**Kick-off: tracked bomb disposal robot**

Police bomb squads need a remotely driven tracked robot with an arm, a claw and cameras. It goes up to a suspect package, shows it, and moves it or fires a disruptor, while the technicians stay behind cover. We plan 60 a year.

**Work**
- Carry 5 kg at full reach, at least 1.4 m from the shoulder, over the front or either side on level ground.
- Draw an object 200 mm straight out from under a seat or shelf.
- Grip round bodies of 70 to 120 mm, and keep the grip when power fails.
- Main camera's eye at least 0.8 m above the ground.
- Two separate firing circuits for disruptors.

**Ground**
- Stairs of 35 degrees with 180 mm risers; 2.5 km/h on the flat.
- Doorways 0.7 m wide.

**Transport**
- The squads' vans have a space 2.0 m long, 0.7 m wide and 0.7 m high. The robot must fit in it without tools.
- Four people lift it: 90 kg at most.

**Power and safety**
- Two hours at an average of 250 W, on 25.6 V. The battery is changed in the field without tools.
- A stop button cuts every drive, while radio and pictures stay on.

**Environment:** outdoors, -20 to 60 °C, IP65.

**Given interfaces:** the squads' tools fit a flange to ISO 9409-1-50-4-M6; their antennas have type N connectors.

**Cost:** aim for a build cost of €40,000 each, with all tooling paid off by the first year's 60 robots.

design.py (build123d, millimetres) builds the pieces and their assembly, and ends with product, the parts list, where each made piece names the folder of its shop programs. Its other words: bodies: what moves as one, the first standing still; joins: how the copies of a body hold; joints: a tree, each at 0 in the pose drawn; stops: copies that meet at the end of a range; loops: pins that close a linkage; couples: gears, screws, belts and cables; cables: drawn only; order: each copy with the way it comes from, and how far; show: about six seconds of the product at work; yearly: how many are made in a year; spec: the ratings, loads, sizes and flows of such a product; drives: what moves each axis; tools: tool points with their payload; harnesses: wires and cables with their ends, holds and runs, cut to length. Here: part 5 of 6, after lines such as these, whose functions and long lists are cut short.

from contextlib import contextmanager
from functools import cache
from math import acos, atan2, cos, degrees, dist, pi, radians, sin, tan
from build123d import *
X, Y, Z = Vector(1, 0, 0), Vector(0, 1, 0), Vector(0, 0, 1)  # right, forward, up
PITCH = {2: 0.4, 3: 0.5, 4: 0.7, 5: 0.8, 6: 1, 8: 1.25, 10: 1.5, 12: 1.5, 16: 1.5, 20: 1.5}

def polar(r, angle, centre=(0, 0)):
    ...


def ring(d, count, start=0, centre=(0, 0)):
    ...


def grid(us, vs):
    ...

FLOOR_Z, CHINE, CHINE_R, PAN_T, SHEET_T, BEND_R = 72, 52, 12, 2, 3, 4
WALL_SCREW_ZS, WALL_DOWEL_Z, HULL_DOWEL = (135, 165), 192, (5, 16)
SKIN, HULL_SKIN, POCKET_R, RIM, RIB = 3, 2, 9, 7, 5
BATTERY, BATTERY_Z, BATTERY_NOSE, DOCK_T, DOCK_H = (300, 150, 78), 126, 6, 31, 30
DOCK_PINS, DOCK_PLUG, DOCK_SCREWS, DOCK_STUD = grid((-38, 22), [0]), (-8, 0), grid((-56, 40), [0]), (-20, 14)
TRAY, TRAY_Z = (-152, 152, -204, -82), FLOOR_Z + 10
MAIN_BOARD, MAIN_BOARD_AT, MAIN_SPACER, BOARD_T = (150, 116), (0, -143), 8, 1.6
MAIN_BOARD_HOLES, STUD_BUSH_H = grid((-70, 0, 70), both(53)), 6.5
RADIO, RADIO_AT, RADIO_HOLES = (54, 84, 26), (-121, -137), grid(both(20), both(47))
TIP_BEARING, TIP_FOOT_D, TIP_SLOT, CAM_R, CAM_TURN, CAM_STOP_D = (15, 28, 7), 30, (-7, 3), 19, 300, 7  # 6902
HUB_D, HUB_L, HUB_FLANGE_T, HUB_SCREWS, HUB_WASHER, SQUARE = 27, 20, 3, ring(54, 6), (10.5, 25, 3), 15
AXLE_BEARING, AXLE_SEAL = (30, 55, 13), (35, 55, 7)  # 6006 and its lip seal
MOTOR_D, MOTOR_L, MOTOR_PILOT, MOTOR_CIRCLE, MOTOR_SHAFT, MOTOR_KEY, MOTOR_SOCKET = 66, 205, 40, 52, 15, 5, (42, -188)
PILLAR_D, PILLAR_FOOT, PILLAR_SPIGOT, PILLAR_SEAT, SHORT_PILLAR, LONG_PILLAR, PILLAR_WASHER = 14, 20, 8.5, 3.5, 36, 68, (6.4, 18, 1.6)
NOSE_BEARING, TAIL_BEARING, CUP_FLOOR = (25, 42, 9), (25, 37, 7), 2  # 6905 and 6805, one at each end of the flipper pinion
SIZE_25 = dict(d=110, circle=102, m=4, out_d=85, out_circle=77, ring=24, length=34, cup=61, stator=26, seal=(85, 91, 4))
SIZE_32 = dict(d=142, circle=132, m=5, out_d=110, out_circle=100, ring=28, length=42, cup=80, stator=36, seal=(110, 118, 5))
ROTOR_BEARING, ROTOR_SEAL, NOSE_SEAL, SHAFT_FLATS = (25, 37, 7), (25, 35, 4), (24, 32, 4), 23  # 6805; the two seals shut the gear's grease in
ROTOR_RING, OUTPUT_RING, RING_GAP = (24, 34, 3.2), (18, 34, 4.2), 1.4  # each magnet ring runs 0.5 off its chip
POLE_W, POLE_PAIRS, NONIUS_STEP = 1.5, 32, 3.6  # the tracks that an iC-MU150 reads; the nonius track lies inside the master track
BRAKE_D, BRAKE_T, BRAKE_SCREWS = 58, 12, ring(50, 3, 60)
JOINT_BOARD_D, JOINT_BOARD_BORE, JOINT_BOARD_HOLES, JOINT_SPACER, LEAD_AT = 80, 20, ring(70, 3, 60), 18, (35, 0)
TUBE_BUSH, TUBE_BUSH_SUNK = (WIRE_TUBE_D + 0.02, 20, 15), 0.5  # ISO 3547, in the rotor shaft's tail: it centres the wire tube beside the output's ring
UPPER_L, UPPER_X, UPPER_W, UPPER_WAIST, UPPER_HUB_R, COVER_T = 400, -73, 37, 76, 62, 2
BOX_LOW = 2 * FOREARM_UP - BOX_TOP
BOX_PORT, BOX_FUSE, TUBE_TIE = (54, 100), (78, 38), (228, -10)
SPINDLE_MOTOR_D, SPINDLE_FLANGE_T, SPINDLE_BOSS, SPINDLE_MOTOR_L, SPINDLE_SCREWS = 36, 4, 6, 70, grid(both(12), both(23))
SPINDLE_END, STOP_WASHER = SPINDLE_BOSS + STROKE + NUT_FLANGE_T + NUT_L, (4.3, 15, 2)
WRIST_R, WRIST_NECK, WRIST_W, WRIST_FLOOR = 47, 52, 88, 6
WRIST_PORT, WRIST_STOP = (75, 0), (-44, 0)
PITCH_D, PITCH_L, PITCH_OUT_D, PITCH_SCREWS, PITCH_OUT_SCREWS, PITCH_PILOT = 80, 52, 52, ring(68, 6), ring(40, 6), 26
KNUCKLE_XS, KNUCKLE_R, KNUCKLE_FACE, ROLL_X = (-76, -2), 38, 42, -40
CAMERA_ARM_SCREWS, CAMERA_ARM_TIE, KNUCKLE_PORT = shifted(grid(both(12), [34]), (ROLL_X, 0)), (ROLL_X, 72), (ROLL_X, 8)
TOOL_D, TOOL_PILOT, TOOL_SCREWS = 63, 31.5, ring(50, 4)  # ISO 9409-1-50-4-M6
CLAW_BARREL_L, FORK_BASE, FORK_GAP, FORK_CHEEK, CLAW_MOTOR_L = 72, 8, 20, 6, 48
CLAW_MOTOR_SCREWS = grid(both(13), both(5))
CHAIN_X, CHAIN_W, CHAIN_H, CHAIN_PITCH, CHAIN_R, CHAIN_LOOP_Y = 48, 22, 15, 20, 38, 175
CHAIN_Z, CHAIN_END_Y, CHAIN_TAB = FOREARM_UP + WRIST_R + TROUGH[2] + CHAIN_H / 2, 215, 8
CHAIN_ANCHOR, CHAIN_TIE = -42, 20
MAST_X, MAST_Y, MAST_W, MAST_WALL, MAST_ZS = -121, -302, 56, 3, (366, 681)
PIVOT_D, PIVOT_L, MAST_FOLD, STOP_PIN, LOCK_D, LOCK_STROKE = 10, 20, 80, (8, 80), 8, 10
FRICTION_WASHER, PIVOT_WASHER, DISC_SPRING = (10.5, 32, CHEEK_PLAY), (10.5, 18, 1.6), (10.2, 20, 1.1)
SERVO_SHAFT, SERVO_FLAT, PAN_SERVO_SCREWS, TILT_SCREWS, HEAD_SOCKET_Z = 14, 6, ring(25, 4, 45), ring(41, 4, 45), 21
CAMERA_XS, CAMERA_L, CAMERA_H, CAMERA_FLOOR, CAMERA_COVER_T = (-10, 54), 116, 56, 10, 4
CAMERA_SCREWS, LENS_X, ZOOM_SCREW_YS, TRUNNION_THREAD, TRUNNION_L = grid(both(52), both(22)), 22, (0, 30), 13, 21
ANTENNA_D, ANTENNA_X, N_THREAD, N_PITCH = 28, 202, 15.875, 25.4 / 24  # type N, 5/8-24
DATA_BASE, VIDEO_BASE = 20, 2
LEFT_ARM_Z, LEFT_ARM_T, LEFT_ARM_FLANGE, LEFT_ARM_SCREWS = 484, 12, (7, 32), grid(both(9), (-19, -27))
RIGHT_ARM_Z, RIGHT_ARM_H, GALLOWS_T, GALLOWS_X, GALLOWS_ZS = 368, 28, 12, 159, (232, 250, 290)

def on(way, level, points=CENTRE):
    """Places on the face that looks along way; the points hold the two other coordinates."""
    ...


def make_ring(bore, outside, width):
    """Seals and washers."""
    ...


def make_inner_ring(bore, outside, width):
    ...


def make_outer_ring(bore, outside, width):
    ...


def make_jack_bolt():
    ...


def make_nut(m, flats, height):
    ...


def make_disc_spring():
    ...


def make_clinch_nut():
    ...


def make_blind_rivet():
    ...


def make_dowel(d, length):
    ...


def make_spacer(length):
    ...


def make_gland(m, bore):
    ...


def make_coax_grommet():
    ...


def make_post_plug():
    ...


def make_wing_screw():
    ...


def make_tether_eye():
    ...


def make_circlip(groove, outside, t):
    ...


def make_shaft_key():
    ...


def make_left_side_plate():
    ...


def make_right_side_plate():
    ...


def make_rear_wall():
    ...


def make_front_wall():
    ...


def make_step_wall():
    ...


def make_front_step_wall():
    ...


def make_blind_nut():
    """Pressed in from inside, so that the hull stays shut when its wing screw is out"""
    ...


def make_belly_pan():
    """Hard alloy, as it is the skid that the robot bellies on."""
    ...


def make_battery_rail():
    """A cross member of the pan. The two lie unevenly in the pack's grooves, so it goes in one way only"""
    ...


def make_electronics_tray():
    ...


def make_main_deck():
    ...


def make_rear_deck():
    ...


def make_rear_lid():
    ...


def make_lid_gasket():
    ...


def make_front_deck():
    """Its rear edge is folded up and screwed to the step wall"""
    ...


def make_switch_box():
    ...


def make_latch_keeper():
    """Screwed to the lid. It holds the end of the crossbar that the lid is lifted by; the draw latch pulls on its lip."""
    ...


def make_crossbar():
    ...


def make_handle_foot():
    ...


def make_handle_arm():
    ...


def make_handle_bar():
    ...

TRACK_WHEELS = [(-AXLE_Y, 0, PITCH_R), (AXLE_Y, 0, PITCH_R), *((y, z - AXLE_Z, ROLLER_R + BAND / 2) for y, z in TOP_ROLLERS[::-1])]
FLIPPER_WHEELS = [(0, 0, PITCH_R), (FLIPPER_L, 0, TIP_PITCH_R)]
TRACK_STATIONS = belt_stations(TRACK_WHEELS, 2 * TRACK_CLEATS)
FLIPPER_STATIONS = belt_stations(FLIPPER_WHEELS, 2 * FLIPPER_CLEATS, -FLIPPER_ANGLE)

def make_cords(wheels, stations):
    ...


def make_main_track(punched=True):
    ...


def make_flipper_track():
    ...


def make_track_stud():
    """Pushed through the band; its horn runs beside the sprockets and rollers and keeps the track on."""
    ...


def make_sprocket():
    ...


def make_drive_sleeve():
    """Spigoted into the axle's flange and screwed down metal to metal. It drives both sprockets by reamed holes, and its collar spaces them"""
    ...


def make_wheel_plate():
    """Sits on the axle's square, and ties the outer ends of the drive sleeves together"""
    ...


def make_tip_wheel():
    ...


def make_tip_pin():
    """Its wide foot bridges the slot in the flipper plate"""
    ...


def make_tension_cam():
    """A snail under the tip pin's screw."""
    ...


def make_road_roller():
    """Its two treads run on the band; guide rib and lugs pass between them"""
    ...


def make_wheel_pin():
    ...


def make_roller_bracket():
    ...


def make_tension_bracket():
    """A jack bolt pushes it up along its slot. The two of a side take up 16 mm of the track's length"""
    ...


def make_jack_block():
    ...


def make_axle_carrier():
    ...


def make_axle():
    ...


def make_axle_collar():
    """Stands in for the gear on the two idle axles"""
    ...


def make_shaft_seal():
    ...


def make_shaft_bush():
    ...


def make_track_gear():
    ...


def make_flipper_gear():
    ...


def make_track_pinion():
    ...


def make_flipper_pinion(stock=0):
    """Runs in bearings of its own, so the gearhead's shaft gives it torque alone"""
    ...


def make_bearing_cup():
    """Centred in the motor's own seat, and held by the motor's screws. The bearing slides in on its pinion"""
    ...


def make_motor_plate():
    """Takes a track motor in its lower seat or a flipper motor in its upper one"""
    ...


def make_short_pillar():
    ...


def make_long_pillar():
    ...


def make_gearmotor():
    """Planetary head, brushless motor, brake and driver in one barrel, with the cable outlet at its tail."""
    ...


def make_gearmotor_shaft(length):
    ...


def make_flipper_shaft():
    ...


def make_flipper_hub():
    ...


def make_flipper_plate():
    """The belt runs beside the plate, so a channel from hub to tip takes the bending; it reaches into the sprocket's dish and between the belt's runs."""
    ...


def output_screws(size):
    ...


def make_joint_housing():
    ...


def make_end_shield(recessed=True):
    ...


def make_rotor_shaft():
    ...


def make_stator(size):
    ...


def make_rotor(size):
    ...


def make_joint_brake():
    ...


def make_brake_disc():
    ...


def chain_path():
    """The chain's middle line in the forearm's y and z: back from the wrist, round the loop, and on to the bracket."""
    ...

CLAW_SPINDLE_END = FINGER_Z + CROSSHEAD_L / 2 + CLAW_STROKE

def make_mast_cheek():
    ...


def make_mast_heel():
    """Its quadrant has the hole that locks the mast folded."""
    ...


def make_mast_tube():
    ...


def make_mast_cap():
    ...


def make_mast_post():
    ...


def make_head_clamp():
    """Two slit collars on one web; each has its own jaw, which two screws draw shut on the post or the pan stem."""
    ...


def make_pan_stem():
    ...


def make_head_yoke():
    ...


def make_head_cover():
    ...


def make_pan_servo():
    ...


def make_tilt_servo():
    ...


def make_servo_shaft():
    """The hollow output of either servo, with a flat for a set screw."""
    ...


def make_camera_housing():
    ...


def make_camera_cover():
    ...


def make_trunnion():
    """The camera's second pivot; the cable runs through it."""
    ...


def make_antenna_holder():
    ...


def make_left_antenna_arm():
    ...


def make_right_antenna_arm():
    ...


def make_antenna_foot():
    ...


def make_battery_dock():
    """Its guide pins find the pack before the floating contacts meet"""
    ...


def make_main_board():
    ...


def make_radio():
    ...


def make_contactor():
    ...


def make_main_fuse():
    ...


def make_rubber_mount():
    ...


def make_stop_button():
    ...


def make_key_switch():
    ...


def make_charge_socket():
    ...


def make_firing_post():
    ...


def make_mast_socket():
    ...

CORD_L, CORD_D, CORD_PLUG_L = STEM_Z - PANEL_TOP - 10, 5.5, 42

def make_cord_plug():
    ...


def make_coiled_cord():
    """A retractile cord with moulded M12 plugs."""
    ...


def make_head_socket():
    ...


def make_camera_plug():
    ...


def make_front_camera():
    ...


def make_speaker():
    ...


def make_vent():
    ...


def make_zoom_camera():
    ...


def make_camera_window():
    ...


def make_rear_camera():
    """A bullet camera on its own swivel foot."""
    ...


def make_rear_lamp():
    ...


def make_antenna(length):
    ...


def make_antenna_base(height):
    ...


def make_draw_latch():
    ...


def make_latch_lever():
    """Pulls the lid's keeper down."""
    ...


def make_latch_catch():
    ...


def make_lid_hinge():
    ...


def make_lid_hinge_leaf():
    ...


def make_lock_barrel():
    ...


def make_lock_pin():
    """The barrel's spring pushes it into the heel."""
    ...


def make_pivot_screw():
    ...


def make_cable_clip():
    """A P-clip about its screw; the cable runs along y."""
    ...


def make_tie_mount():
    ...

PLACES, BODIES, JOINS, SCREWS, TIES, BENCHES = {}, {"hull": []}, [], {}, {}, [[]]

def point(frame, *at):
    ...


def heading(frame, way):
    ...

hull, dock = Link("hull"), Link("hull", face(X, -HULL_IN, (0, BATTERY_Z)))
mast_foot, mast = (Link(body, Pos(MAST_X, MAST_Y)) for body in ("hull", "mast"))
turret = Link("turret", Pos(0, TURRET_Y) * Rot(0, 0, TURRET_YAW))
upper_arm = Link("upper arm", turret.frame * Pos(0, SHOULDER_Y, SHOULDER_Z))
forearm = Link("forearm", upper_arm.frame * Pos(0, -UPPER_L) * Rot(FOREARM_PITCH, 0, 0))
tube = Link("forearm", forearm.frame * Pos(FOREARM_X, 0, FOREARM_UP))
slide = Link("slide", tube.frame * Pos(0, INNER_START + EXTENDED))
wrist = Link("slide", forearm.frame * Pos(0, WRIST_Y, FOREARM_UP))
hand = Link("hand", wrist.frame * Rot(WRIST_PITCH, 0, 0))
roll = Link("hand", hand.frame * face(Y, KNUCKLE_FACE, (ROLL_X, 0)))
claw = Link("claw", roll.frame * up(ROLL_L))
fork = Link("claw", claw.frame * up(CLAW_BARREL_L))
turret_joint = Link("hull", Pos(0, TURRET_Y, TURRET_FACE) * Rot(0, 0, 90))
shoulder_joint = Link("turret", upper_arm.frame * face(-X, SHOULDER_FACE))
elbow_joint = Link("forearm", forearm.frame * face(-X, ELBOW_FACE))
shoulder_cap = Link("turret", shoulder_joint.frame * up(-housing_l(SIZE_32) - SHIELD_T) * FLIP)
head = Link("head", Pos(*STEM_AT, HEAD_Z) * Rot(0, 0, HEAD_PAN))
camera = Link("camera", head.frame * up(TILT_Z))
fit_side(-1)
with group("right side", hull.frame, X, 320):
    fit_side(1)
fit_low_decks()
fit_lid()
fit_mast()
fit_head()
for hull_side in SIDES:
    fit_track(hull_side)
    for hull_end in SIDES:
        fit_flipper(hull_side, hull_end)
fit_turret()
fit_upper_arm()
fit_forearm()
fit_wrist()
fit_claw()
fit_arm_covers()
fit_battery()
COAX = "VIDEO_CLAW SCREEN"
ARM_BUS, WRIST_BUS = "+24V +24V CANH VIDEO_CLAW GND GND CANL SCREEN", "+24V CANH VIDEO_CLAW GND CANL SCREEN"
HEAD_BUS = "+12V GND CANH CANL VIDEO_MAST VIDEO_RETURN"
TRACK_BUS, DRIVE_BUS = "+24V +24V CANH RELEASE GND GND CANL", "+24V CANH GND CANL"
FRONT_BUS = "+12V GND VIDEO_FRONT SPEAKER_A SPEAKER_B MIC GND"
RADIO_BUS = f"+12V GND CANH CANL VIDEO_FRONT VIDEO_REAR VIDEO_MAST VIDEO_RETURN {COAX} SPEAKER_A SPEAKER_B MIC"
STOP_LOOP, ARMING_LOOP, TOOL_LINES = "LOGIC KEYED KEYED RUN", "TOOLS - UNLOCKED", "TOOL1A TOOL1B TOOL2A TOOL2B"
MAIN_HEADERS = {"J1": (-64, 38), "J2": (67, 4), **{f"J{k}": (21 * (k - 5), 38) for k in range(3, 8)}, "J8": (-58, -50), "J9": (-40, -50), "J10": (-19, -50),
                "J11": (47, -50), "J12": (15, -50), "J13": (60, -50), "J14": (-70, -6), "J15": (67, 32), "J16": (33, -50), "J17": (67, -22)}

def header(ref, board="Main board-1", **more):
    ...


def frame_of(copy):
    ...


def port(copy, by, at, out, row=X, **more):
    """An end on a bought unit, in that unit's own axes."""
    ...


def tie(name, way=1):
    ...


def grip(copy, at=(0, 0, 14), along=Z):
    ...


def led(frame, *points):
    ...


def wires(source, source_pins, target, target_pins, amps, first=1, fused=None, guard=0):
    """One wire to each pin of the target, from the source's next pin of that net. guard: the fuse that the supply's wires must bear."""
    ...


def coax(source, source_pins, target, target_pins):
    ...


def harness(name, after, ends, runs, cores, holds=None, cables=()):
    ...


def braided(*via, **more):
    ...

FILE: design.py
def wire_supply():
    on_dock = lambda side: port("Battery dock-1", "ring M5", (DOCK_STUD[0], side * DOCK_H / 2, DOCK_STUD[1]), -X, Y * side)
    on_board = lambda ref, out: port("Main board-1", "ring M5", (*MAIN_HEADERS[ref], BOARD_T + STUD_BUSH_H), out, Z)
    on_fuse = lambda x, out: port("Main fuse-1", "ring M5", (x, 0, 16), out, Z)
    on_contactor = lambda y, out, lift=0: port("Contactor-1", "ring M5", (0, y, 46 + lift), out, Z)
    for name, net, amps, start, way, end in (
            ("Battery plus", "PACK", 35, on_dock(-1), [300, [-146, -72, 106], [-120, -87, 104], [0, -88, 104]], on_fuse(-15, -X)),
            ("Battery minus", "GND", 35, on_dock(1), [140, [-146, -75, 144], [-120, -90, 135], [-98, -95, 120]], on_board("J1", -X)),
            ("Fuse link", "BAT", 35, on_fuse(15, -Y), [83, [156, -139, 118]], on_contactor(10, X)),
            ("Board feed", "BAT", 11, on_contactor(10, Y, 2), [92, [113, -114, 125], [97, -112, 108]], on_board("J2", Vector(polar(1, 45)))),
            ("Drive feed", "+24V", 35, on_contactor(-10, -Y), [100, [112, -212, 124], [96, -198, 107]], on_board("J17", Vector(polar(1, -45))))):
        harness(name, "@belly pan" if "Battery" in name else "Main fuse-1", {"from": start, "to": end}, [["from", *way, "to"]], wires("from", net, "to", net, amps))
    harness("Contactor coil", "Main fuse-1", {"board": header("J13"), "coil": port("Contactor-1", "lead", (0, -20, 22), -Y, X)},
            [["board", 90, [75, -196, 122], [110, -200, 112], "coil"]], wires("board", "RUN COIL", "coil", "RUN COIL", 0.6))
    harness("Radio lead", "Main fuse-1", {"board": header("J14", keyed="wired one to one, it fits either way round"), "radio": port("Radio-1", "JST XH 13", (0, 4, RADIO[2]), Z, Y)},
            [["board", 95, [-90, -142, 140], "radio"]], wires("board", RADIO_BUS, "radio", RADIO_BUS, 0.9, fused="RADIO_12V"), cables=coax("board", RADIO_BUS, "radio", RADIO_BUS))

def wire_hull():
    for name, k, motor, bus, amps, holds, way in (
            ("Right track", 3, "Track gearmotor-2", TRACK_BUS, 7, {"rear": tie("left rear lower"), "front": tie("left front lower")},
             [205, [-50, -105, 165], [-135, -105, 188], "rear", 122, "front", 215, [-140, 125, 180], [-95, 195, 160]]),
            ("Rear flippers", 5, "Flipper gearmotor-2", DRIVE_BUS, 5, {}, [205, [-8, -125, 160], [-75, -185, 180]]),
            ("Left track", 6, "Track gearmotor-1", TRACK_BUS, 7, {}, [180, [22, -125, 155], [55, -175, 168]]),
            ("Front flippers", 7, "Flipper gearmotor-1", DRIVE_BUS, 5, {"rear": tie("right rear lower"), "front": tie("right front lower")},
             [200, [52, -103, 165], [135, -100, 188], "rear", 122, "front", 190, [150, 115, 186], [108, 185, 178]])):
        harness(f"{name} lead", "@belly pan",
                {"board": header(f"J{k}", keyed="by label; like drives may swap plugs"), "motor": port(motor, "lead", (MOTOR_SOCKET[0], 0, MOTOR_SOCKET[1]), X, Z)},
                [braided("board", *way, "motor")], wires("board", bus, "motor", bus, amps, fused=f"FUSED{k}"), holds)
    harness("Front wall", "Vent-1",
            {"board": header("J15"), "camera": port("Front camera-1", "JST PH 3", (0, 0, -26), -Z), "speaker": port("Speaker-1", "JST PH 4", (0, 0, -16), -Z)},
            [braided("board", 220, [72, -120, 175], [100, -118, 212], [145, -95, 216], "rear", 124, "front", 158, "side", 183, [157, 300, 180], "corner", 66,
                     "wall", 90, "fork"),
             ["fork", 65, "camera"], ["fork", 120, [-20, 368, 188], "speaker"]],
            wires("board", FRONT_BUS, "camera", "+12V GND VIDEO_FRONT", 0.2, fused="FRONT_12V")
            + wires("board", FRONT_BUS, "speaker", "SPEAKER_A SPEAKER_B MIC GND", 0.4, 4),
            {"rear": tie("right rear upper"), "front": tie("right front upper"), "side": tie("front drive"), "corner": tie("front corner"), "wall": tie("front wall", -1),
             "fork": {"at": [45, 365, 192], "along": [-1, 0, 0]}})
    for name, x, gland, holds, inside, outside in (
            ("Video", -14, 1, {}, [115, [-138, -185, 170]], [415, [-138, -178, 300], [-142, -195, 352], [-172, -255, 352], [-194, -300, 400], [-ANTENNA_X, MAST_Y, LEFT_ARM_Z]]),
            ("Data", 14, 2, {"side": tie("rear drive")}, [410, [-95, -165, 190], [0, -160, 203], [125, -180, 175], [156, -210, 135], "side", 160, [156, -290, 148], [148, -316, 180]],
             [210, [153, -325, 283], [195, -310, 305], [ANTENNA_X, MAST_Y, RIGHT_ARM_Z - RIGHT_ARM_H]])):
        harness(f"{name} antenna lead", "Lock pin-1",
                {"radio": port("Radio-1", "SMA", (x, -32, RADIO[2] + 8), Z, fitted_in_place=True, keyed="by label"),
                 "base": port(f"{name} antenna base-1", "lead", (0, 0, -44), -Z)},
                [["radio", *inside, "gland", *outside, "base"]], [], {"gland": grip(f"Coax gland-{gland}"), **holds},
                [{"kind": "coax RG316", "d": 3, "from": "radio", "to": "base", "amps": 0.2}])
    harness("Rear camera lead", "Lock pin-1", {"board": header("J8", fitted_in_place=True), "camera": port("Rear camera-1", "lead", (14, -23, 2), X, Z)},
            [["board", 260, [-57, -205, 190], [-62, -265, 221], [-62, -305, 223], "gland", 49, "lower", 41, "upper",
              285, [-78, -325, 385], [-79, -270, 420], [-78, -295, 478], [-74, -340, 498], "camera"]], [],
            {"gland": grip("Coax gland-3"), "lower": grip("Cable clip-1", (12, 0, 3.2), Y), "upper": grip("Cable clip-2", (12, 0, 3.2), Y)},
            [{"kind": "3x0.14 cable", "d": 3.8, "from": "board", "to": "camera",
              "cores": [["REAR_12V>+12V", "1", "1", "orange", 0.3], ["GND", "2", "2", "black", 0.3], ["VIDEO_REAR", "3", "3", "white", 0.05]]}])


def wire_panel():
    """Soldered on the bench, and plugged in when the rear deck is on."""
    bench, later = "Post nut-4", {"after": "@rear deck"}
    lug = lambda copy, depth, pitch: port(copy, "solder", (0, 0, -depth), -Z, pitch=pitch)
    harness("Key and stop", bench, {"board": header("J10", **later), "key": lug("Key switch-1", 18, 6), "stop": lug("Stop button-1", 18, 6)},
            [braided("board", 145, [-16, -198, 190], "fork"), ["fork", 45, "key"], ["fork", 85, [12, -280, 222], "stop"]],
            wires("board", STOP_LOOP, "key", "LOGIC KEYED", 1.8) + wires("board", STOP_LOOP, "stop", "KEYED RUN", 1.2, 3),
            {"fork": {"at": [-6, -235, 222], "along": [0, -1, 0]}})
    harness("Charger", bench, {"board": header("J11", **later), "socket": lug("Charge socket-1", 14, 6)},
            [["board", 200, [47, -200, 190], [55, -262, 215], "socket"]], wires("board", "CHARGE GND", "socket", "CHARGE GND", 6))
    harness("Mast feed", bench, {"board": header("J9", **later), "socket": lug("Mast socket-1", 8, 2)},
            [braided("board", 215, [-41, -200, 190], [-48, -270, 226], "socket")], wires("board", HEAD_BUS, "socket", HEAD_BUS, 1.1, fused="MAST_12V"))
    harness("Arming key", bench, {"board": header("J16", **later), "key": lug("Key switch-2", 18, 6)},
            [braided("board", 170, [32, -200, 190], [28, -235, 212], "key")], wires("board", ARMING_LOOP, "key", "TOOLS UNLOCKED", 2))
    posts = dict(zip(TOOL_LINES.split(), ("Red firing post-1", "Black firing post-1", "Red firing post-2", "Black firing post-2")))
    harness("Tool posts", bench, {"board": header("J12", **later), **{net: lug(post, 14, 4) for net, post in posts.items()}},
            [braided("board", 180, [20, -200, 190], [42, -238, 226], "fork"),
             *(["fork", 75 if "Red" in post else 55, point(frame_of(post), -12, 0, -29), net] for net, post in posts.items())],
            [wire for net in posts for wire in wires("board", TOOL_LINES, net, net, 2)], {"fork": {"at": [70, -252, 224], "along": [1, 0, 0]}})


def wire_joints():
    for k, (name, stator, size) in enumerate((("Turret", "Joint stator-1", SIZE_25), ("Shoulder", "Shoulder stator-1", SIZE_32), ("Elbow", "Joint stator-2", SIZE_25)), 1):
        board = f"Joint board-{k}"
        harness(f"{name} motor leads", board, {"board": header("J3", board, fitted_in_place=True), "motor": port(stator, "lead", (*LEAD_AT, -size["stator"]), -Z, Y, pitch=2.4)},
                [["motor", 100, *led(frame_of(board), (35, 1.5, 0), (33, 4, 20), (15, 18, 28)), "board"]], wires("board", "U V W", "motor", "U V W", 5, guard=7))
        harness(f"{name} brake leads", board, {"board": header("J4", board), "brake": port(f"Joint brake-{k}", "lead", (*polar(BRAKE_D / 2, -30), 7), Vector(polar(1, -30)), Z)},
                [["brake", 55, *led(frame_of(board), (35, -11, -9), (38, -3, 0), (36, -5, 15)), "board"]], wires("board", "BRAKE_24V BRAKE", "brake", "BRAKE_24V BRAKE", 0.2))


def wire_arm():
    boards = [f"Joint board-{k}" for k in (1, 2, 3)]
    either = {"keyed": "in and out are wired alike and may swap", "amps": 8.5}  # the Micro-Fit contact for AWG18
    inlets, outlets = ([header(ref, board, **either) for board in boards] for ref in ("J1", "J2"))
    into_tube = lambda board, loop=33: led(frame_of(board), (1, -15, loop), (0, 0, loop - 18))
    bus, video = wires("from", ARM_BUS, "to", ARM_BUS, 7), coax("from", ARM_BUS, "to", ARM_BUS)
    harness("Arm feed", "@belly pan", {"from": header("J4", amps=either["amps"]), "to": inlets[0]},
            [braided("from", 260, [-30, -112, 190], [-130, -108, 216], "rear", 124, "front", 250, [-125, 115, 200], [-70, 138, 115], [-35, 144, 118], "to")],
            wires("from", ARM_BUS, "to", ARM_BUS, 7, fused="FUSED4"), {"rear": tie("left rear upper"), "front": tie("left front upper")}, video)
    harness("Turret bus", "@shoulder", {"from": {**outlets[0], "fitted_in_place": True}, "to": {**inlets[1], "fitted_in_place": True}},
            [["from", 290, *into_tube(boards[0], 73), "gland"],
             braided("gland", 215, *led(turret.frame, (10, -14, 325), (45, -42, 345), (75, -15, 354)), *led(frame_of(boards[1]), (-43, 0, 26), (-26, -10, 32)), "to")],
            bus, {"gland": grip("Turret gland insert-1")}, video)
    harness("Upper arm bus", "@elbow", {"from": {**outlets[1], "after": "@shoulder"}, "to": inlets[2]},
            [["from", 325, *into_tube(boards[1]), *led(upper_arm.frame, (-72, 0, 0), (-96, -20, 0), (-90, -70, 0)), "root", 190, "tip", 300,
              *led(upper_arm.frame * Pos(0, -UPPER_L), (-90, 70, 0), (-96, 20, 0), (-72, 0, 0)), *led(frame_of(boards[2]), (0, 0, 14), (-7, -13, 30)), "to"]],
            wires("from", ARM_BUS, "to", ARM_BUS, 4.6), {"root": tie("arm root"), "tip": tie("arm tip")}, video)
    pitch_socket = lambda x: port("Pitch actuator-1", "Micro-Fit 2x3", (x, 10, -PITCH_L), -Z, Y, **either)
    loop = [(CHAIN_X, *polar(CHAIN_R, angle, (CHAIN_LOOP_Y, CHAIN_Z + CHAIN_R))) for angle in (90, 180, 270)]
    cores = wires("from", ARM_BUS, "to", WRIST_BUS, 4.2) + wires("from", ARM_BUS.replace("GND", "-", 1), "telescope", DRIVE_BUS, 1.7, guard=5)
    harness("Forearm bus", "Pitch actuator-1",
            {"from": outlets[2], "to": {**pitch_socket(-24), "fitted_in_place": True}, "telescope": port("Telescope motor-1", "Nano-Fit 4", (0, 0, -SPINDLE_MOTOR_L), -Z),
             "fuse": port("Forearm fuse-1", "solder", (0, 0, 6), Z, pitch=24)},
            [["from", 85, point(forearm.frame, 61, 20, -20), "fork"], ["fork", 45, "telescope"], ["fork", 75, point(forearm.frame, 56, 88, 26), "fuse"],
             braided("fork", 212, *led(forearm.frame, (*BOX_PORT, BOX_LOW + 4), (48, 112, -48), (20, 150, -38), (8, 185, -15)), "root",
                     192, *led(forearm.frame, (7, 254, 20), (7, 248, 80), (11, 250, 130), (32, 264, 142)), "fixed"),
             braided("fixed", round(chain_path().length) + 2 * (CHAIN_TAB + CHAIN_TIE), *led(forearm.frame, *loop), "moving", chain=True),
             braided("moving", 165, *led(wrist.frame, (51, 10, 62), (68, 14, 74), (*WRIST_PORT, WRIST_R + 6), (*WRIST_PORT, 38), (80, -12, 10)), "to")],
            wires("from", ARM_BUS, "fuse", "+24V", 5.9) + [[net, "fuse.2" if net == "+24V" else start, *rest] for net, start, *rest in cores],
            {"fork": {"at": point(forearm.frame, 55, 68, 2), "along": heading(forearm.frame, Y)}, "root": tie("forearm"),
             "fixed": tie("chain's fixed end"), "moving": tie("chain's moving end")}, coax("from", ARM_BUS, "to", WRIST_BUS))
    harness("Wrist bus", "@roll actuator",
            {"from": {**pitch_socket(24), "fitted_in_place": True}, "roll": port("Roll actuator-1", "Nano-Fit 4", (0, 14.5, -3), -Z, fitted_in_place=True),
             "ring": port("Slip ring-1", "solder", (0, 0, -2), -Z, pitch=2.5, fitted_in_place=True), "camera": port("Claw camera-1", "lead", (0, -12, 9), -Y, pitch=1.2),
             "fork": {"by": "splice", "body": hand.body, "at": point(hand.frame, ROLL_X, -8, 0), "along": heading(hand.frame, Y)}},
            [["from", 198, *led(wrist.frame, (80, 12, -5), (62, 0, 0), (-8, 0, 0), (-22, -18, 0)), "fork"], *(["fork", 50, end] for end in ("roll", "ring")),
             ["fork", 125, *led(hand.frame, (*KNUCKLE_PORT, KNUCKLE_R - 8), (*KNUCKLE_PORT, KNUCKLE_R + 6), (ROLL_X, 30, 56)), "arm", 50, "camera"]],
            wires("from", WRIST_BUS, "fork", DRIVE_BUS, 2.6, guard=5) + [wire for end in ("roll", "ring") for wire in wires("fork", DRIVE_BUS, end, DRIVE_BUS, 1.3, guard=5)],
            {"arm": tie("camera arm")}, coax("from", WRIST_BUS, "camera", COAX))
    coil = [(*polar(12, angle), 5 + angle / 80) for angle in range(0, 541, 90)]  # drawn out, it reaches 50 mm past the barrel's mouth
    harness("Claw lead", "Claw barrel-1",
            {"ring": port("Slip ring rotor-1", "lead", (0, 0, 30), Z, pitch=2), "motor": port("Claw motor-1", "Nano-Fit 4", (0, 0, -CLAW_MOTOR_L), -Z)},
            [["ring", 150, *led(claw.frame, (0, 0, -8), *coil), "motor"]], wires("ring", DRIVE_BUS, "motor", DRIVE_BUS, 1.3, guard=5))


def wire_head():
    servo_bus, late = "+12V GND CANH CANL", {"fitted_in_place": True}
    harness("Head", "Head socket-1",
            {"stem": port("Mast socket-2", "lead", (0, 0, -8), -Z, pitch=1.5), "pan": port("Pan servo-1", "JST GH 4", (-16.5, 0, -13), -X, Y, **late),
             "tilt": port("Tilt servo-1", "JST GH 4", (0, 15, 10), Y, **late), "side": port("Head socket-1", "solder", (0, 0, -11), -Z, pitch=1.8, **late)},
            [["stem", 125, point(head.frame, 0, 0, 24), "roof", 36, "side"], ["side", 40, "pan"],
             ["side", 70, "wall", 115, *led(head.frame, (-42, 10, 50), (-30, 0, 85)), "tilt"]],
            wires("stem", HEAD_BUS, "side", HEAD_BUS, 1.1) + wires("side", HEAD_BUS, "pan", servo_bus, 0.4) + wires("side", HEAD_BUS, "tilt", servo_bus, 0.4),
            {"roof": tie("head"), "wall": {"by": "tape", "on": "Head yoke-1", "at": point(head.frame, 0, 20.5, 33), "along": heading(head.frame, -X)}})
    harness("Zoom camera lead", "Camera plug-1",
            {"plug": {**port("Camera plug-1", "push-pull 6", (0, 32, 8), Y), "on": "Head socket-1", "drawn": "Camera plug-1", "fitted_in_place": True},
             "camera": port("Zoom camera-1", "lead", (16, 0, 0), X, Y, pitch=1)},
            [{"via": ["plug", 125, *led(camera.frame, (96, 0, -30), (92, 0, -5), (76, 0, 0)), "camera"], "cover": "sleeve"}], wires("plug", HEAD_BUS, "camera", HEAD_BUS, 0.3))


wire_supply()
wire_hull()
wire_panel()
wire_joints()
wire_arm()
wire_head()
LANYARD = [["hull", point(frame_of("Key switch-1"), *at), list(way)] for at, way in (
    ((0, 0, 18), (-1, 0, 0)), ((-22, -45, 6), (0, -1, -0.2)), ((-16, -80, -6), (1, 0, 0)), ((0, -50, 5), (0, 1, 0.2)), ((7, -8, 16), (0, 1, 0)), ((1, 0, 18), (-1, 0, 0)))]
CAP_CHAIN = [["hull", point(frame_of("Charge socket-1"), *at), list(way)] for at, way in (
    ((0, 0, 19.5), (-1, 1, 0.6)), ((-24, 20, 22), (-1, 0.3, -0.5)), ((-34, 18, 8), (0.3, -0.3, -1)), ((-15, 12, 3.5), (1, 0, 0)))]

# ---- Pieces

AL, AL_SHEET, AL_HARD, ACETAL = "aluminium 6061-T6", "aluminium 5052-H32", "aluminium 7075-T6", "acetal (POM)"
STEEL, STAINLESS, BRONZE = "alloy steel 42CrMo4", "stainless steel 303", "phosphor bronze"
BLACK, BRIGHT, PLASTIC, RUBBER = "black anodised", "stainless steel", "black plastic", "black rubber"
MADE = [
    (AL, BLACK, ["Left side plate", "Right side plate", "Rear wall", "Front wall", "Step wall", "Main deck", "Rear deck", "Switch box", "Latch keeper",
                 "Crossbar", "Handle foot", "Handle arm", "Handle bar", "Roller bracket", "Axle carrier", "Joint housing",
                 "Shoulder housing", "End shield", "Output flange", "Shoulder output flange", "Turret plate", "Shoulder bracket", "Shoulder cap",
                 "Elbow shroud", "Upper arm", "Elbow box", "Forearm tube", "Inner tube", "Wrist block", "Knuckle", "Claw barrel", "Mast cheek",
                 "Mast heel", "Mast tube", "Mast cap", "Mast post", "Head clamp", "Pan stem", "Head yoke", "Camera housing", "Camera cover",
                 "Antenna holder", "Left antenna arm", "Right antenna arm", "Antenna foot", "Front step wall", "Battery door", "Rear lid",
                 "Tension bracket", "Jack block", "Chain trough", "Head cover"]),
    (AL, "aluminium", ["Axle collar", "Short pillar", "Long pillar", "Wire tube", "Shoulder wire tube", "Battery rail", "Bearing cup"]),
    (AL_SHEET, BLACK, ["Front deck", "Upper arm cover", "Elbow cover", "Wrist cover", "Knuckle cover", "Chain bracket", "Wiper plate", "Camera arm"]),
    (AL_SHEET, "aluminium", ["Electronics tray", "Track stud"]),
    (AL_HARD, BLACK, ["Belly pan", "Axle", "Drive sleeve", "Wheel plate", "Flipper plate", "Wheel pin", "Tip pin", "Tension cam", "Claw fork", "Finger"]),
    (AL_HARD, "aluminium", ["Motor plate", "Rotor shaft", "Shoulder rotor shaft"]),
    (STEEL, "blackened steel", ["Track gear", "Flipper gear", "Track pinion", "Flipper pinion", "Flipper hub"]),
    (STEEL, "nickel", ["Flipper shaft"]),
    (STAINLESS, BRIGHT, ["Trunnion", "Blind nut"]),
    (BRONZE, "bronze", ["Lead nut", "Crosshead"]),
    (ACETAL, PLASTIC, ["Sprocket", "Tip wheel", "Road roller", "Guide bush", "Guide piston", "Gib"]),
    ("rubber CR", RUBBER, ["Main track", "Flipper track"]),
    ("rubber EPDM", RUBBER, ["Finger pad", "Jaw pad", "Gib spring"]),
    ("rubber NBR", RUBBER, ["Wiper"]),
    ("foam", RUBBER, ["Door gasket", "Lid gasket"]),  # closed-cell EPDM
    ("FR4", "green plastic", ["Main board", "Joint board"]),
]
PIECES = {name: {"folder": name.lower().replace(" ", "_"), "material": material, "finish": finish} for material, finish, names in MADE for name in names}


def threads(places, d, length, male=False, pitch=None):
    return [{"male": male, "d": d, "pitch": pitch or PITCH[d], "from": point(at, 0, 0, 0), "to": point(at, 0, 0, -length)} for at in places]


def buy(piece, name, finish, grams, tapped=None, **more):
    PIECES[piece] = {"bought": name, "finish": finish, "grams": grams, **({"threads": tapped} if tapped else {}), **more}


PIECES["Trunnion"]["threads"] = threads(on(Z, -3), 10, TRUNNION_THREAD - 3, True)
PIECES["Camera cover"]["threads"] = threads(on(X, CAMERA_COVER_T), 10, TRUNNION_THREAD)
PIECES.update(SCREWS)
PIECES.update({piece: {"bought": standard, "finish": BRIGHT} for piece, standard in (
    ("Eye nut", "ISO4032 M8"), ("Post nut", "ISO4035 M8"), ("Clinch nut", "CLINCH M4"), ("Jack bolt", "ISO4017 M6x70"), ("Jack nut", "ISO4035 M6"),
    ("Hull dowel", "ISO2338 5x16"), ("Finger pin", "ISO2338 8x32"), ("Mast stop pin", "ISO2338 8x80"))})
PIECES["Shaft seal"] = {"bought": "ORING 20x1.8", "finish": RUBBER}
for kind, number in (("Rotor", 6805), ("Pinion tail", 6805), ("Tip", 6902)):  # all with rubber seals
    PIECES[f"{kind} bearing outer ring"] = PIECES[f"{kind} bearing inner ring"] = {"bought": f"BEARING {number}"}
buy("Pinion nose bearing outer ring", sold := "sealed ball bearing 6905-2RS, 25 x 42 x 9", "steel", 27)
buy("Pinion nose bearing inner ring", sold, "steel", 15)
buy("Axle bearing outer ring", sold := "sealed ball bearing 6006-2RS, 30 x 55 x 13", "steel", 75)
buy("Axle bearing inner ring", sold, "steel", 40)
buy("Axle seal", "shaft lip seal 35 x 55 x 7", RUBBER, 14, material="rubber NBR")
buy("Joint seal", "shaft lip seal 85 x 91 x 4", RUBBER, 6, material="rubber NBR")
buy("Shoulder seal", "shaft lip seal 110 x 118 x 5", RUBBER, 12, material="rubber NBR")
buy("Rotor seal", "shaft lip seal 25 x 35 x 4", RUBBER, 3, material="rubber NBR")
buy("Nose seal", "shaft lip seal 24 x 32 x 4", RUBBER, 2, material="rubber NBR")
buy("Main track cords", "endless aramid cord carcass 36 x 1.2 x 2092, rubber-coated, on feet of CR 1.9 high", RUBBER, 118)
buy("Flipper track cords", "endless aramid cord carcass 36 x 1.2 x 1046, rubber-coated, on feet of CR 1.9 high", RUBBER, 59)
buy("Shaft bush", "flanged plain bearing bush 20 x 23 x 21.5, PTFE-lined bronze", "bronze", 19)
buy("Tube bush", "plain bearing bush 18 x 20 x 15, dry-running polymer", "#d8c860 plastic", 1.3)
buy("Circlip", "circlip DIN 471 30 x 1.5", "blackened steel", 3, flexible=True, material="spring steel")
buy("Tip circlip", "circlip DIN 471 15 x 1, stainless", BRIGHT, 1, flexible=True, material="stainless spring steel 301")
buy("Shaft key", "parallel key DIN 6885 A 6 x 6 x 50", "steel", 14)
buy("Hub washer", "thick washer 10.5 x 25 x 3", BRIGHT, 10)
buy("Pillar washer", "wide washer ISO 7093 6.4 x 18 x 1.6", BRIGHT, 3)
buy("Pivot washer", "washer ISO 7092 10.5 x 18 x 1.6", BRIGHT, 2)
buy("Friction washer", "friction washer of brake lining 10.5 x 32 x 1", "dark grey plastic", 1.5)
buy("Disc spring", "disc spring DIN 2093 A 20, stainless, 1.55 high when free", BRIGHT, 2)
buy("Blind rivet", "closed-end blind rivet ISO 15973 4 x 8", "aluminium", 0.7, set=True)
buy("Stop washer", "hardened washer 4.3 x 15 x 2", "zinc steel", 3)
buy("Wing screw", "wing screw DIN 316 M6x20", BRIGHT, 14, threads(on(Z, 0), 6, 20, True))
buy("Tether eye", "eye bolt DIN 580 M8", BRIGHT, 50, threads(on(Z, 0), 8, 13, True))
buy("Lock barrel", sold := "spring indexing plunger M16 x 1.5, pin 8, stroke 10, with T handle", BRIGHT, 35, threads(on(Z, 0), 16, 15, True))
buy("Lock pin", sold, BRIGHT, 35)
buy("Pivot screw", "shoulder screw ISO 7379 10 x 20, M8, with thread lock", BRIGHT, 27, threads(on(Z, 0), 8, 13, True))
buy("Draw latch", sold := "over-centre draw latch with safety catch", "blackened steel", 35)
buy("Latch lever", sold, "blackened steel", 33)
buy("Latch catch", sold, BRIGHT, 2)
buy("Lid hinge", sold := "cranked butt hinge 26 x 30, black stainless", "blackened steel", 10)
buy("Lid hinge leaf", sold, "blackened steel", 6)
buy("Chain tie", "cable tie 3.6 x 140", PLASTIC, 0.5, material="PA6", flexible=True)
buy("Short spacer", "hexagon spacer M3 x 8, male and female", "brass", 1, threads(on(Z, 0), 3, 5, True) + threads(on(Z, MAIN_SPACER), 3, 6))
buy("Long spacer", "hexagon spacer M3 x 18, male and female", "brass", 3, threads(on(Z, 0), 3, 5, True) + threads(on(Z, JOINT_SPACER), 3, 6))
buy("Rubber mount", "anti-vibration bobbin 10 x 10, M3 at both ends", PLASTIC, 3, threads(on(-Z, 0) + on(Z, TRAY_Z - FLOOR_Z), 3, 4.5))
buy("Tie mount", "adhesive cable tie mount 19 x 19", PLASTIC, 1, material="ABS")
buy("Cable clip", "P-clip for a 4 mm cable", PLASTIC, 0.4, material="PA6")
buy("Grommet", "cable grommet for a 12 mm hole", RUBBER, 1, material="rubber EPDM")
buy("Coax grommet", "cable grommet for a 5.5 mm hole", RUBBER, 0.2, material="rubber EPDM")
buy("Post plug", "tube end plug 25 x 4", PLASTIC, 2, material="PA6")
buy("Panel nut", "gland lock nut M16 x 1.5", "brass", 2, threads(on(Z, 2.8), 16, 2.8))
buy("Coax gland", "cable gland M12 x 1.5, 2 to 4 mm", PLASTIC, 4, threads(on(Z, 0), 12, 8, True))
buy("Turret gland", sold := "cable gland M16 x 1.5 with a seven-hole insert, 4 x 2.3, 1.6 and 2 x 0.9, IP68", PLASTIC, 7, threads(on(Z, 0), 16, 8, True))
buy("Turret gland insert", sold, RUBBER, 1, material="TPE")
MOTOR_THREADS = threads(on(Z, 0, ring(MOTOR_CIRCLE, 4, 45)), 5, 12)
buy("Track gearmotor", sold := "brushless motor 24 V 300 W with planetary gearhead 20:1, 17 N m, separately fed brake, encoder and CAN driver", "dark grey paint", 2500, MOTOR_THREADS)
buy("Track gearmotor shaft", sold, "steel", 85)
buy("Flipper gearmotor", sold := "brushless motor 24 V 120 W with planetary gearhead 600:1, 100 N m, slip clutch, brake, absolute encoder and CAN driver",
    "dark grey paint", 2300, MOTOR_THREADS)
buy("Flipper gearmotor shaft", sold, "steel", 100)
for prefix, gear_size, number, (outer_g, inner_g, wave_g), motor, (stator_g, rotor_g) in (
        ("Joint", SIZE_25, 25, (620, 520, 130), "85x13, 24 V 80 W, 1.4 N m", (290, 90)),
        ("Shoulder", SIZE_32, 32, (1350, 1250, 280), "85x23, 24 V 120 W, 2.3 N m", (450, 150))):
    sold = f"strain wave gear unit size {number}, 160:1, hollow, high torque, with crossed roller bearing"
    buy(f"{prefix} flexspline", sold, "steel", outer_g)
    buy(f"{prefix} circular spline", sold, "steel", inner_g, threads(on(Z, gear_size["length"], output_screws(gear_size)), gear_size["m"], 11))
    buy(f"{prefix} wave generator", sold, "steel", wave_g)
    buy(f"{prefix} stator", f"frameless brushless motor {motor}", "copper", stator_g)
    buy(f"{prefix} rotor", f"frameless brushless motor {motor}", "steel", rotor_g)
buy("Joint brake", sold := "spring-applied holding brake 24 V 5 W, 1.5 N m", "steel", 140)
buy("Brake disc", sold, "steel", 25)
for kind, (bore, outside, width) in (("Rotor", ROTOR_RING), ("Output", OUTPUT_RING)):
    buy(f"{kind} encoder ring", f"nonius encoder magnet ring, {POLE_PAIRS} and {POLE_PAIRS - 1} pole pairs, poles {POLE_W} wide, on an aluminium hub {bore} x {outside}",
        "dark grey plastic", 9, threads(on(X, outside / 2, [(0, width / 2)]), 2, (outside - bore) / 2))
buy("Telescope motor", sold := "geared spindle motor 24 V 40 W 5:1 with Tr12x2 lead screw, thrust bearing, encoder and CAN driver", "dark grey paint", 330)
buy("Telescope lead screw", sold, "steel", 210, threads(on(Z, SPINDLE_END), 12, SPINDLE_END - SPINDLE_BOSS, True, 2) + threads(on(Z, SPINDLE_END), 4, 10))
buy("Claw motor", sold := "geared spindle motor 24 V 30 W 50:1 with Tr10x2 lead screw, thrust bearing, encoder, CAN driver and 120 ohm terminator, IP65", "dark grey paint", 240,
    threads(on(Z, 0, CLAW_MOTOR_SCREWS), 3, 10))
buy("Claw lead screw", sold, "steel", 35, threads(on(Z, CLAW_SPINDLE_END), 10, 40, True, 2) + threads(on(Z, CLAW_SPINDLE_END), 4, 10))
buy("Pitch actuator", sold := "hollow servo actuator 24 V 40 W, strain wave 120:1, 35 N m, with brake, encoder and CAN driver, IP65", BLACK, 620,
    threads(on(Z, 0, PITCH_SCREWS), 4, 10))
buy("Pitch output", sold, "steel", 230, threads(on(Z, WRIST_FLOOR - KNUCKLE_XS[1], PITCH_OUT_SCREWS), 4, 12))
buy("Roll actuator", sold := "hollow servo actuator 24 V 30 W, strain wave 100:1, 15 N m, with brake, encoder and CAN driver, IP65", BLACK, 360)
buy("Roll output", sold, BLACK, 180, threads(on(Z, 0, TOOL_SCREWS), 6, 12))
buy("Slip ring", sold := "capsule slip ring 12.5 mm, 12 ways of 2 A, four joined for each pole of the supply", PLASTIC, 6)
buy("Slip ring rotor", sold, PLASTIC, 2)
buy("Pan servo", sold := "flat hollow servo gearmotor 12 V 5 W, 2 N m, with friction clutch, encoder and CAN driver, IP65", BLACK, 70, threads(on(Z, 0, PAN_SERVO_SCREWS), 3, 7))
buy("Pan servo shaft", sold, "steel", 25)
buy("Tilt servo", sold := "flanged hollow servo gearmotor 12 V 5 W, 2 N m, with friction clutch, encoder and CAN driver, IP65", BLACK, 95)
buy("Tilt servo shaft", sold, "steel", 25)
buy("Lower energy chain", sold := "energy chain 14 x 11 inside, pitch 20, with end brackets", "dark grey plastic", 95)
buy("Upper energy chain", sold, "dark grey plastic", 25)
buy("Battery", "slide-in LiFePO4 battery pack 25.6 V 30 Ah, 60 A, with protection board and thermistor", "blue plastic", 6200)
buy("Battery pad", "self-adhesive EPDM foam strip 30 x 20, 120 long", RUBBER, 10, material="foam")
buy("Battery dock", "blind-mate drawer connector 60 V 75 A with guide pins and M5 studs", PLASTIC, 110)
buy("Radio", "data and video radio with audio and four camera inputs, one with current-limited power over coax, 12 V 10 W", "aluminium", 190)
buy("Contactor", "sealed contactor 24 V 100 A", PLASTIC, 190)
buy("Main fuse", "bolt-down fuse 50 A 58 V in its holder", PLASTIC, 40)
buy("Forearm fuse", "self-resetting mini blade circuit breaker 6 A 32 V in an adhesive fuse holder with solder lugs", PLASTIC, 6)
buy("Stop button", "latching emergency stop button 16 mm, 30 V 3 A, IP65", "#9c2226 plastic", 25, threads(on(Z, 0), 16, 18, True))
buy("Key switch", "key switch 16 mm, 30 V 5 A, IP65", "blackened steel", 30, threads(on(Z, 0), 16, 18, True))
buy("Charge socket", "charge socket 30 V 8 A with screw cap, IP67", BRIGHT, 40, threads(on(Z, 0), 16, 14, True))
buy("Red firing post", "insulated binding post, red", "#e0362c plastic", 10, threads(on(Z, 0), 8, 14, True))
buy("Black firing post", "insulated binding post, black", PLASTIC, 10, threads(on(Z, 0), 8, 14, True))
buy("Mast socket", "M12 panel socket, 8 poles", BRIGHT, 15, threads(on(Z, 0), 16, 8, True) + threads(on(Z, 13), 12, 8, True, 1))
buy("Coiled cord", sold := "coiled cord, 3 twisted pairs, with M12 plugs", PLASTIC, 95, threads(on(Z, CORD_L), 12, 8, pitch=1))
buy("Cord plug", sold, PLASTIC, 15, threads(on(-Z, 0), 12, 8, pitch=1))
buy("Head socket", "push-pull panel socket, 6 poles", BRIGHT, 12, threads(on(Z, 0), 10, 11, True))
buy("Camera plug", "angled push-pull plug, 6 poles", PLASTIC, 10)
buy("Front camera", "flush driving camera with lamps, 12 V 2 W, IP67", BLACK, 45, threads(on(Z, 0), 20, 26, True))
buy("Speaker", "intercom speaker with microphone, 8 ohm 3 W, IP65", PLASTIC, 60, threads(on(Z, 0), 20, 16, True))
buy("Vent", "membrane vent plug M12", PLASTIC, 3, threads(on(Z, 0), 12, 9, True))
buy("Zoom camera", "zoom block camera 10x, 12 V 3 W", "dark grey plastic", 140, threads(on(-Z, SKIN - CAMERA_H / 2, grid([0], ZOOM_SCREW_YS)), 3, 7))
buy("Camera window", "toughened glass disc 40 x 2", "clear", 6, material="glass")
buy("Claw camera", "flat box camera with lamp, 12 V 2 W, IP67", BLACK, 45)
buy("Rear camera", sold := "bullet camera with ring of lamps and swivel foot, 12 V 3 W, IP67", BLACK, 140)
buy("Rear lamp", sold, "chrome", 5)
for kind, base, grams in (("Data", DATA_BASE, 80), ("Video", VIDEO_BASE, 45)):
    buy(f"{kind} antenna", f"{kind.lower()} antenna, glass-fibre, type N, 50 ohm", PLASTIC, 110, threads(on(-Z, 0), N_THREAD, 10, pitch=N_PITCH))
    buy(f"{kind} antenna base", f"antenna base, type N to SMA, {base} mm high", "chrome", grams,
        threads(on(Z, 0), N_THREAD, 6, True, N_PITCH) + threads(on(Z, base + 9), N_THREAD, 9, True, N_PITCH))

if __name__ == "__main__":
    assembly = Compound(children=[
        *[at * make_left_side_plate() for at in PLACES["Left side plate"]],  # Left side plate
        *[at * make_dowel(*HULL_DOWEL) for at in PLACES["Hull dowel"]],  # Hull dowel
        *[at * make_battery_dock() for at in PLACES["Battery dock"]],  # Battery dock
        *[at * make_axle_carrier() for at in PLACES["Axle carrier"]],  # Axle carrier
        *[at * make_outer_ring(*AXLE_BEARING) for at in PLACES["Axle bearing outer ring"]],  # Axle bearing outer ring
        *[at * make_inner_ring(*AXLE_BEARING) for at in PLACES["Axle bearing inner ring"]],  # Axle bearing inner ring
        *[at * make_ring(*AXLE_SEAL) for at in PLACES["Axle seal"]],  # Axle seal
        *[at * make_axle() for at in PLACES["Axle"]],  # Axle
        *[at * make_shaft_seal() for at in PLACES["Shaft seal"]],  # Shaft seal
        *[at * make_shaft_bush() for at in PLACES["Shaft bush"]],  # Shaft bush
        *[at * make_track_gear() for at in PLACES["Track gear"]],  # Track gear
        *[at * make_circlip(28.6, 36, 1.5) for at in PLACES["Circlip"]],  # Circlip
        *[at * make_short_pillar() for at in PLACES["Short pillar"]],  # Short pillar
        *[at * make_motor_plate() for at in PLACES["Motor plate"]],  # Motor plate
        *[at * make_gearmotor() for at in PLACES["Track gearmotor"]],  # Track gearmotor
        *[at * make_gearmotor_shaft(36) for at in PLACES["Track gearmotor shaft"]],  # Track gearmotor shaft
        *[at * make_track_pinion() for at in PLACES["Track pinion"]],  # Track pinion
        *[at * make_ring(*PILLAR_WASHER) for at in PLACES["Pillar washer"]],  # Pillar washer
        *[at * make_axle_collar() for at in PLACES["Axle collar"]],  # Axle collar
        *[at * make_flipper_shaft() for at in PLACES["Flipper shaft"]],  # Flipper shaft
        *[at * make_shaft_key() for at in PLACES["Shaft key"]],  # Shaft key
        *[at * make_flipper_gear() for at in PLACES["Flipper gear"]],  # Flipper gear
        *[at * make_long_pillar() for at in PLACES["Long pillar"]],  # Long pillar
        *[at * make_outer_ring(*TAIL_BEARING) for at in PLACES["Pinion tail bearing outer ring"]],  # Pinion tail bearing outer ring
        *[at * make_inner_ring(*TAIL_BEARING) for at in PLACES["Pinion tail bearing inner ring"]],  # Pinion tail bearing inner ring
        *[at * make_gearmotor() for at in PLACES["Flipper gearmotor"]],  # Flipper gearmotor
        *[at * make_gearmotor_shaft(46) for at in PLACES["Flipper gearmotor shaft"]],  # Flipper gearmotor shaft
        *[at * make_bearing_cup() for at in PLACES["Bearing cup"]],  # Bearing cup
        *[at * make_outer_ring(*NOSE_BEARING) for at in PLACES["Pinion nose bearing outer ring"]],  # Pinion nose bearing outer ring
        *[at * make_inner_ring(*NOSE_BEARING) for at in PLACES["Pinion nose bearing inner ring"]],  # Pinion nose bearing inner ring
        *[at * make_flipper_pinion() for at in PLACES["Flipper pinion"]],  # Flipper pinion
        *[at * make_tie_mount() for at in PLACES["Tie mount"]],  # Tie mount
        *[at * make_rear_wall() for at in PLACES["Rear wall"]],  # Rear wall
        *[at * make_blind_nut() for at in PLACES["Blind nut"]],  # Blind nut
        *[at * make_front_wall() for at in PLACES["Front wall"]],  # Front wall
        *[at * make_step_wall() for at in PLACES["Step wall"]],  # Step wall
        *[at * make_front_step_wall() for at in PLACES["Front step wall"]],  # Front step wall
        *[at * make_right_side_plate() for at in PLACES["Right side plate"]],  # Right side plate
        *[at * make_belly_pan() for at in PLACES["Belly pan"]],  # Belly pan
        *[at * make_battery_rail() for at in PLACES["Battery rail"]],  # Battery rail
        *[at * make_blind_rivet() for at in PLACES["Blind rivet"]],  # Blind rivet
        *[at * make_rubber_mount() for at in PLACES["Rubber mount"]],  # Rubber mount
        *[at * make_electronics_tray() for at in PLACES["Electronics tray"]],  # Electronics tray
        *[at * make_clinch_nut() for at in PLACES["Clinch nut"]],  # Clinch nut
        *[at * make_spacer(MAIN_SPACER) for at in PLACES["Short spacer"]],  # Short spacer
        *[at * make_main_board() for at in PLACES["Main board"]],  # Main board
        *[at * make_radio() for at in PLACES["Radio"]],  # Radio
        *[at * make_contactor() for at in PLACES["Contactor"]],  # Contactor
        *[at * make_main_fuse() for at in PLACES["Main fuse"]],  # Main fuse

        *[at * make_rear_deck() for at in PLACES["Rear deck"]],  # Rear deck
        *[at * make_mast_cheek() for at in PLACES["Mast cheek"]],  # Mast cheek
        *[at * make_dowel(*STOP_PIN) for at in PLACES["Mast stop pin"]],  # Mast stop pin
        *[at * make_antenna_foot() for at in PLACES["Antenna foot"]],  # Antenna foot
        *[at * make_right_antenna_arm() for at in PLACES["Right antenna arm"]],  # Right antenna arm
        *[at * make_antenna_holder() for at in PLACES["Antenna holder"]],  # Antenna holder
        *[at * make_coax_grommet() for at in PLACES["Coax grommet"]],  # Coax grommet
        *[at * make_antenna_base(DATA_BASE) for at in PLACES["Data antenna base"]],  # Data antenna base
        *[at * make_antenna(160) for at in PLACES["Data antenna"]],  # Data antenna
        *[at * make_tether_eye() for at in PLACES["Tether eye"]],  # Tether eye
        *[at * make_nut(8, 13, 6.8) for at in PLACES["Eye nut"]],  # Eye nut
        *[at * make_gland(12, 4) for at in PLACES["Coax gland"]],  # Coax gland
        *[at * make_switch_box() for at in PLACES["Switch box"]],  # Switch box
        *[at * make_stop_button() for at in PLACES["Stop button"]],  # Stop button
        *[at * make_key_switch() for at in PLACES["Key switch"]],  # Key switch
        *[at * make_charge_socket() for at in PLACES["Charge socket"]],  # Charge socket
        *[at * make_mast_socket() for at in PLACES["Mast socket"]],  # Mast socket
        *[at * make_firing_post() for at in PLACES["Red firing post"]],  # Red firing post
        *[at * make_firing_post() for at in PLACES["Black firing post"]],  # Black firing post
        *[at * make_spacer(JOINT_SPACER) for at in PLACES["Long spacer"]],  # Long spacer
        *[at * make_nut(16, 19, 2.8) for at in PLACES["Panel nut"]],  # Panel nut
        *[at * make_nut(8, 13, 4) for at in PLACES["Post nut"]],  # Post nut
        *[at * make_front_camera() for at in PLACES["Front camera"]],  # Front camera
        *[at * make_speaker() for at in PLACES["Speaker"]],  # Speaker
        *[at * make_vent() for at in PLACES["Vent"]],  # Vent
        *[at * make_front_deck() for at in PLACES["Front deck"]],  # Front deck
        *[at * make_rear_lid() for at in PLACES["Rear lid"]],  # Rear lid
        *[at * make_lid_gasket() for at in PLACES["Lid gasket"]],  # Lid gasket
        *[at * make_latch_keeper() for at in PLACES["Latch keeper"]],  # Latch keeper
        *[at * make_crossbar() for at in PLACES["Crossbar"]],  # Crossbar
        *[at * make_lid_hinge() for at in PLACES["Lid hinge"]],  # Lid hinge
        *[at * make_lid_hinge_leaf() for at in PLACES["Lid hinge leaf"]],  # Lid hinge leaf
        *[at * make_draw_latch() for at in PLACES["Draw latch"]],  # Draw latch
        *[at * make_latch_lever() for at in PLACES["Latch lever"]],  # Latch lever
        *[at * make_latch_catch() for at in PLACES["Latch catch"]],  # Latch catch
        *[at * make_handle_bar() for at in PLACES["Handle bar"]],  # Handle bar
        *[at * make_handle_arm() for at in PLACES["Handle arm"]],  # Handle arm
        *[at * make_handle_foot() for at in PLACES["Handle foot"]],  # Handle foot
        *[at * make_wing_screw() for at in PLACES["Wing screw"]],  # Wing screw
        *[at * make_mast_tube() for at in PLACES["Mast tube"]],  # Mast tube
        *[at * make_mast_heel() for at in PLACES["Mast heel"]],  # Mast heel
        *[at * make_ring(*FRICTION_WASHER) for at in PLACES["Friction washer"]],  # Friction washer
        *[at * make_mast_cap() for at in PLACES["Mast cap"]],  # Mast cap
        *[at * make_mast_post() for at in PLACES["Mast post"]],  # Mast post
        *[at * make_post_plug() for at in PLACES["Post plug"]],  # Post plug
        *[at * make_rear_camera() for at in PLACES["Rear camera"]],  # Rear camera
        *[at * make_rear_lamp() for at in PLACES["Rear lamp"]],  # Rear lamp
        *[at * make_left_antenna_arm() for at in PLACES["Left antenna arm"]],  # Left antenna arm
        *[at * make_antenna_base(VIDEO_BASE) for at in PLACES["Video antenna base"]],  # Video antenna base
        *[at * make_antenna(170) for at in PLACES["Video antenna"]],  # Video antenna
        *[at * make_pivot_screw() for at in PLACES["Pivot screw"]],  # Pivot screw
        *[at * make_disc_spring() for at in PLACES["Disc spring"]],  # Disc spring
        *[at * make_ring(*PIVOT_WASHER) for at in PLACES["Pivot washer"]],  # Pivot washer
        *[at * make_cable_clip() for at in PLACES["Cable clip"]],  # Cable clip
        *[at * make_lock_barrel() for at in PLACES["Lock barrel"]],  # Lock barrel
        *[at * make_lock_pin() for at in PLACES["Lock pin"]],  # Lock pin
        *[at * make_head_clamp() for at in PLACES["Head clamp"]],  # Head clamp
        *[at * make_head_yoke() for at in PLACES["Head yoke"]],  # Head yoke
        *[at * make_pan_servo() for at in PLACES["Pan servo"]],  # Pan servo
        *[at * make_servo_shaft() for at in PLACES["Pan servo shaft"]],  # Pan servo shaft
        *[at * make_pan_stem() for at in PLACES["Pan stem"]],  # Pan stem
        *[at * make_camera_housing() for at in PLACES["Camera housing"]],  # Camera housing
        *[at * make_camera_window() for at in PLACES["Camera window"]],  # Camera window
        *[at * make_zoom_camera() for at in PLACES["Zoom camera"]],  # Zoom camera
        *[at * make_camera_cover() for at in PLACES["Camera cover"]],  # Camera cover
        *[at * make_tilt_servo() for at in PLACES["Tilt servo"]],  # Tilt servo
        *[at * make_servo_shaft() for at in PLACES["Tilt servo shaft"]],  # Tilt servo shaft
        *[at * make_trunnion() for at in PLACES["Trunnion"]],  # Trunnion
        *[at * make_head_socket() for at in PLACES["Head socket"]],  # Head socket
        *[at * make_camera_plug() for at in PLACES["Camera plug"]],  # Camera plug
        *[at * make_head_cover() for at in PLACES["Head cover"]],  # Head cover
        *[at * make_cord_plug() for at in PLACES["Cord plug"]],  # Cord plug
        *[at * make_coiled_cord() for at in PLACES["Coiled cord"]],  # Coiled cord
        *[at * make_sprocket() for at in PLACES["Sprocket"]],  # Sprocket
        *[at * make_drive_sleeve() for at in PLACES["Drive sleeve"]],  # Drive sleeve
        *[at * make_wheel_plate() for at in PLACES["Wheel plate"]],  # Wheel plate
        *[at * make_roller_bracket() for at in PLACES["Roller bracket"]],  # Roller bracket
        *[at * make_road_roller() for at in PLACES["Road roller"]],  # Road roller
        *[at * make_wheel_pin() for at in PLACES["Wheel pin"]],  # Wheel pin
        *[at * make_tension_bracket() for at in PLACES["Tension bracket"]],  # Tension bracket
        *[at * make_jack_bolt() for at in PLACES["Jack bolt"]],  # Jack bolt
        *[at * make_nut(6, 10, 3) for at in PLACES["Jack nut"]],  # Jack nut
        *[at * make_jack_block() for at in PLACES["Jack block"]],  # Jack block
        *[at * make_main_track() for at in PLACES["Main track"]],  # Main track
        *[at * make_cords(TRACK_WHEELS, TRACK_STATIONS) for at in PLACES["Main track cords"]],  # Main track cords
        *[at * make_track_stud() for at in PLACES["Track stud"]],  # Track stud
        *[at * make_flipper_plate() for at in PLACES["Flipper plate"]],  # Flipper plate
        *[at * make_flipper_hub() for at in PLACES["Flipper hub"]],  # Flipper hub
        *[at * make_tip_wheel() for at in PLACES["Tip wheel"]],  # Tip wheel
        *[at * make_outer_ring(*TIP_BEARING) for at in PLACES["Tip bearing outer ring"]],  # Tip bearing outer ring
        *[at * make_inner_ring(*TIP_BEARING) for at in PLACES["Tip bearing inner ring"]],  # Tip bearing inner ring
        *[at * make_tip_pin() for at in PLACES["Tip pin"]],  # Tip pin
        *[at * make_circlip(14.3, 18, 1) for at in PLACES["Tip circlip"]],  # Tip circlip
        *[at * make_tension_cam() for at in PLACES["Tension cam"]],  # Tension cam
        *[at * make_ring(*HUB_WASHER) for at in PLACES["Hub washer"]],  # Hub washer
        *[at * make_flipper_track() for at in PLACES["Flipper track"]],  # Flipper track
        *[at * make_cords(FLIPPER_WHEELS, FLIPPER_STATIONS) for at in PLACES["Flipper track cords"]],  # Flipper track cords
        *[at * make_main_deck() for at in PLACES["Main deck"]],  # Main deck
        *[at * make_ring(*SIZE_25["seal"]) for at in PLACES["Joint seal"]],  # Joint seal
        *[at * make_joint_housing() for at in PLACES["Joint housing"]],  # Joint housing
        *[at * make_outer_ring(*ROTOR_BEARING) for at in PLACES["Rotor bearing outer ring"]],  # Rotor bearing outer ring
        *[at * make_inner_ring(*ROTOR_BEARING) for at in PLACES["Rotor bearing inner ring"]],  # Rotor bearing inner ring
        *[at * make_ring(*ROTOR_SEAL) for at in PLACES["Rotor seal"]],  # Rotor seal
        *[at * make_stator(SIZE_25) for at in PLACES["Joint stator"]],  # Joint stator
        *[at * make_rotor_shaft() for at in PLACES["Rotor shaft"]],  # Rotor shaft
        *[at * make_rotor(SIZE_25) for at in PLACES["Joint rotor"]],  # Joint rotor
        *[at * make_end_shield() for at in PLACES["End shield"]],  # End shield
        *[at * make_joint_brake() for at in PLACES["Joint brake"]],  # Joint brake
        *[at * make_brake_disc() for at in PLACES["Brake disc"]],  # Brake disc
        *[at * make_ring(*TUBE_BUSH) for at in PLACES["Tube bush"]],  # Tube bush
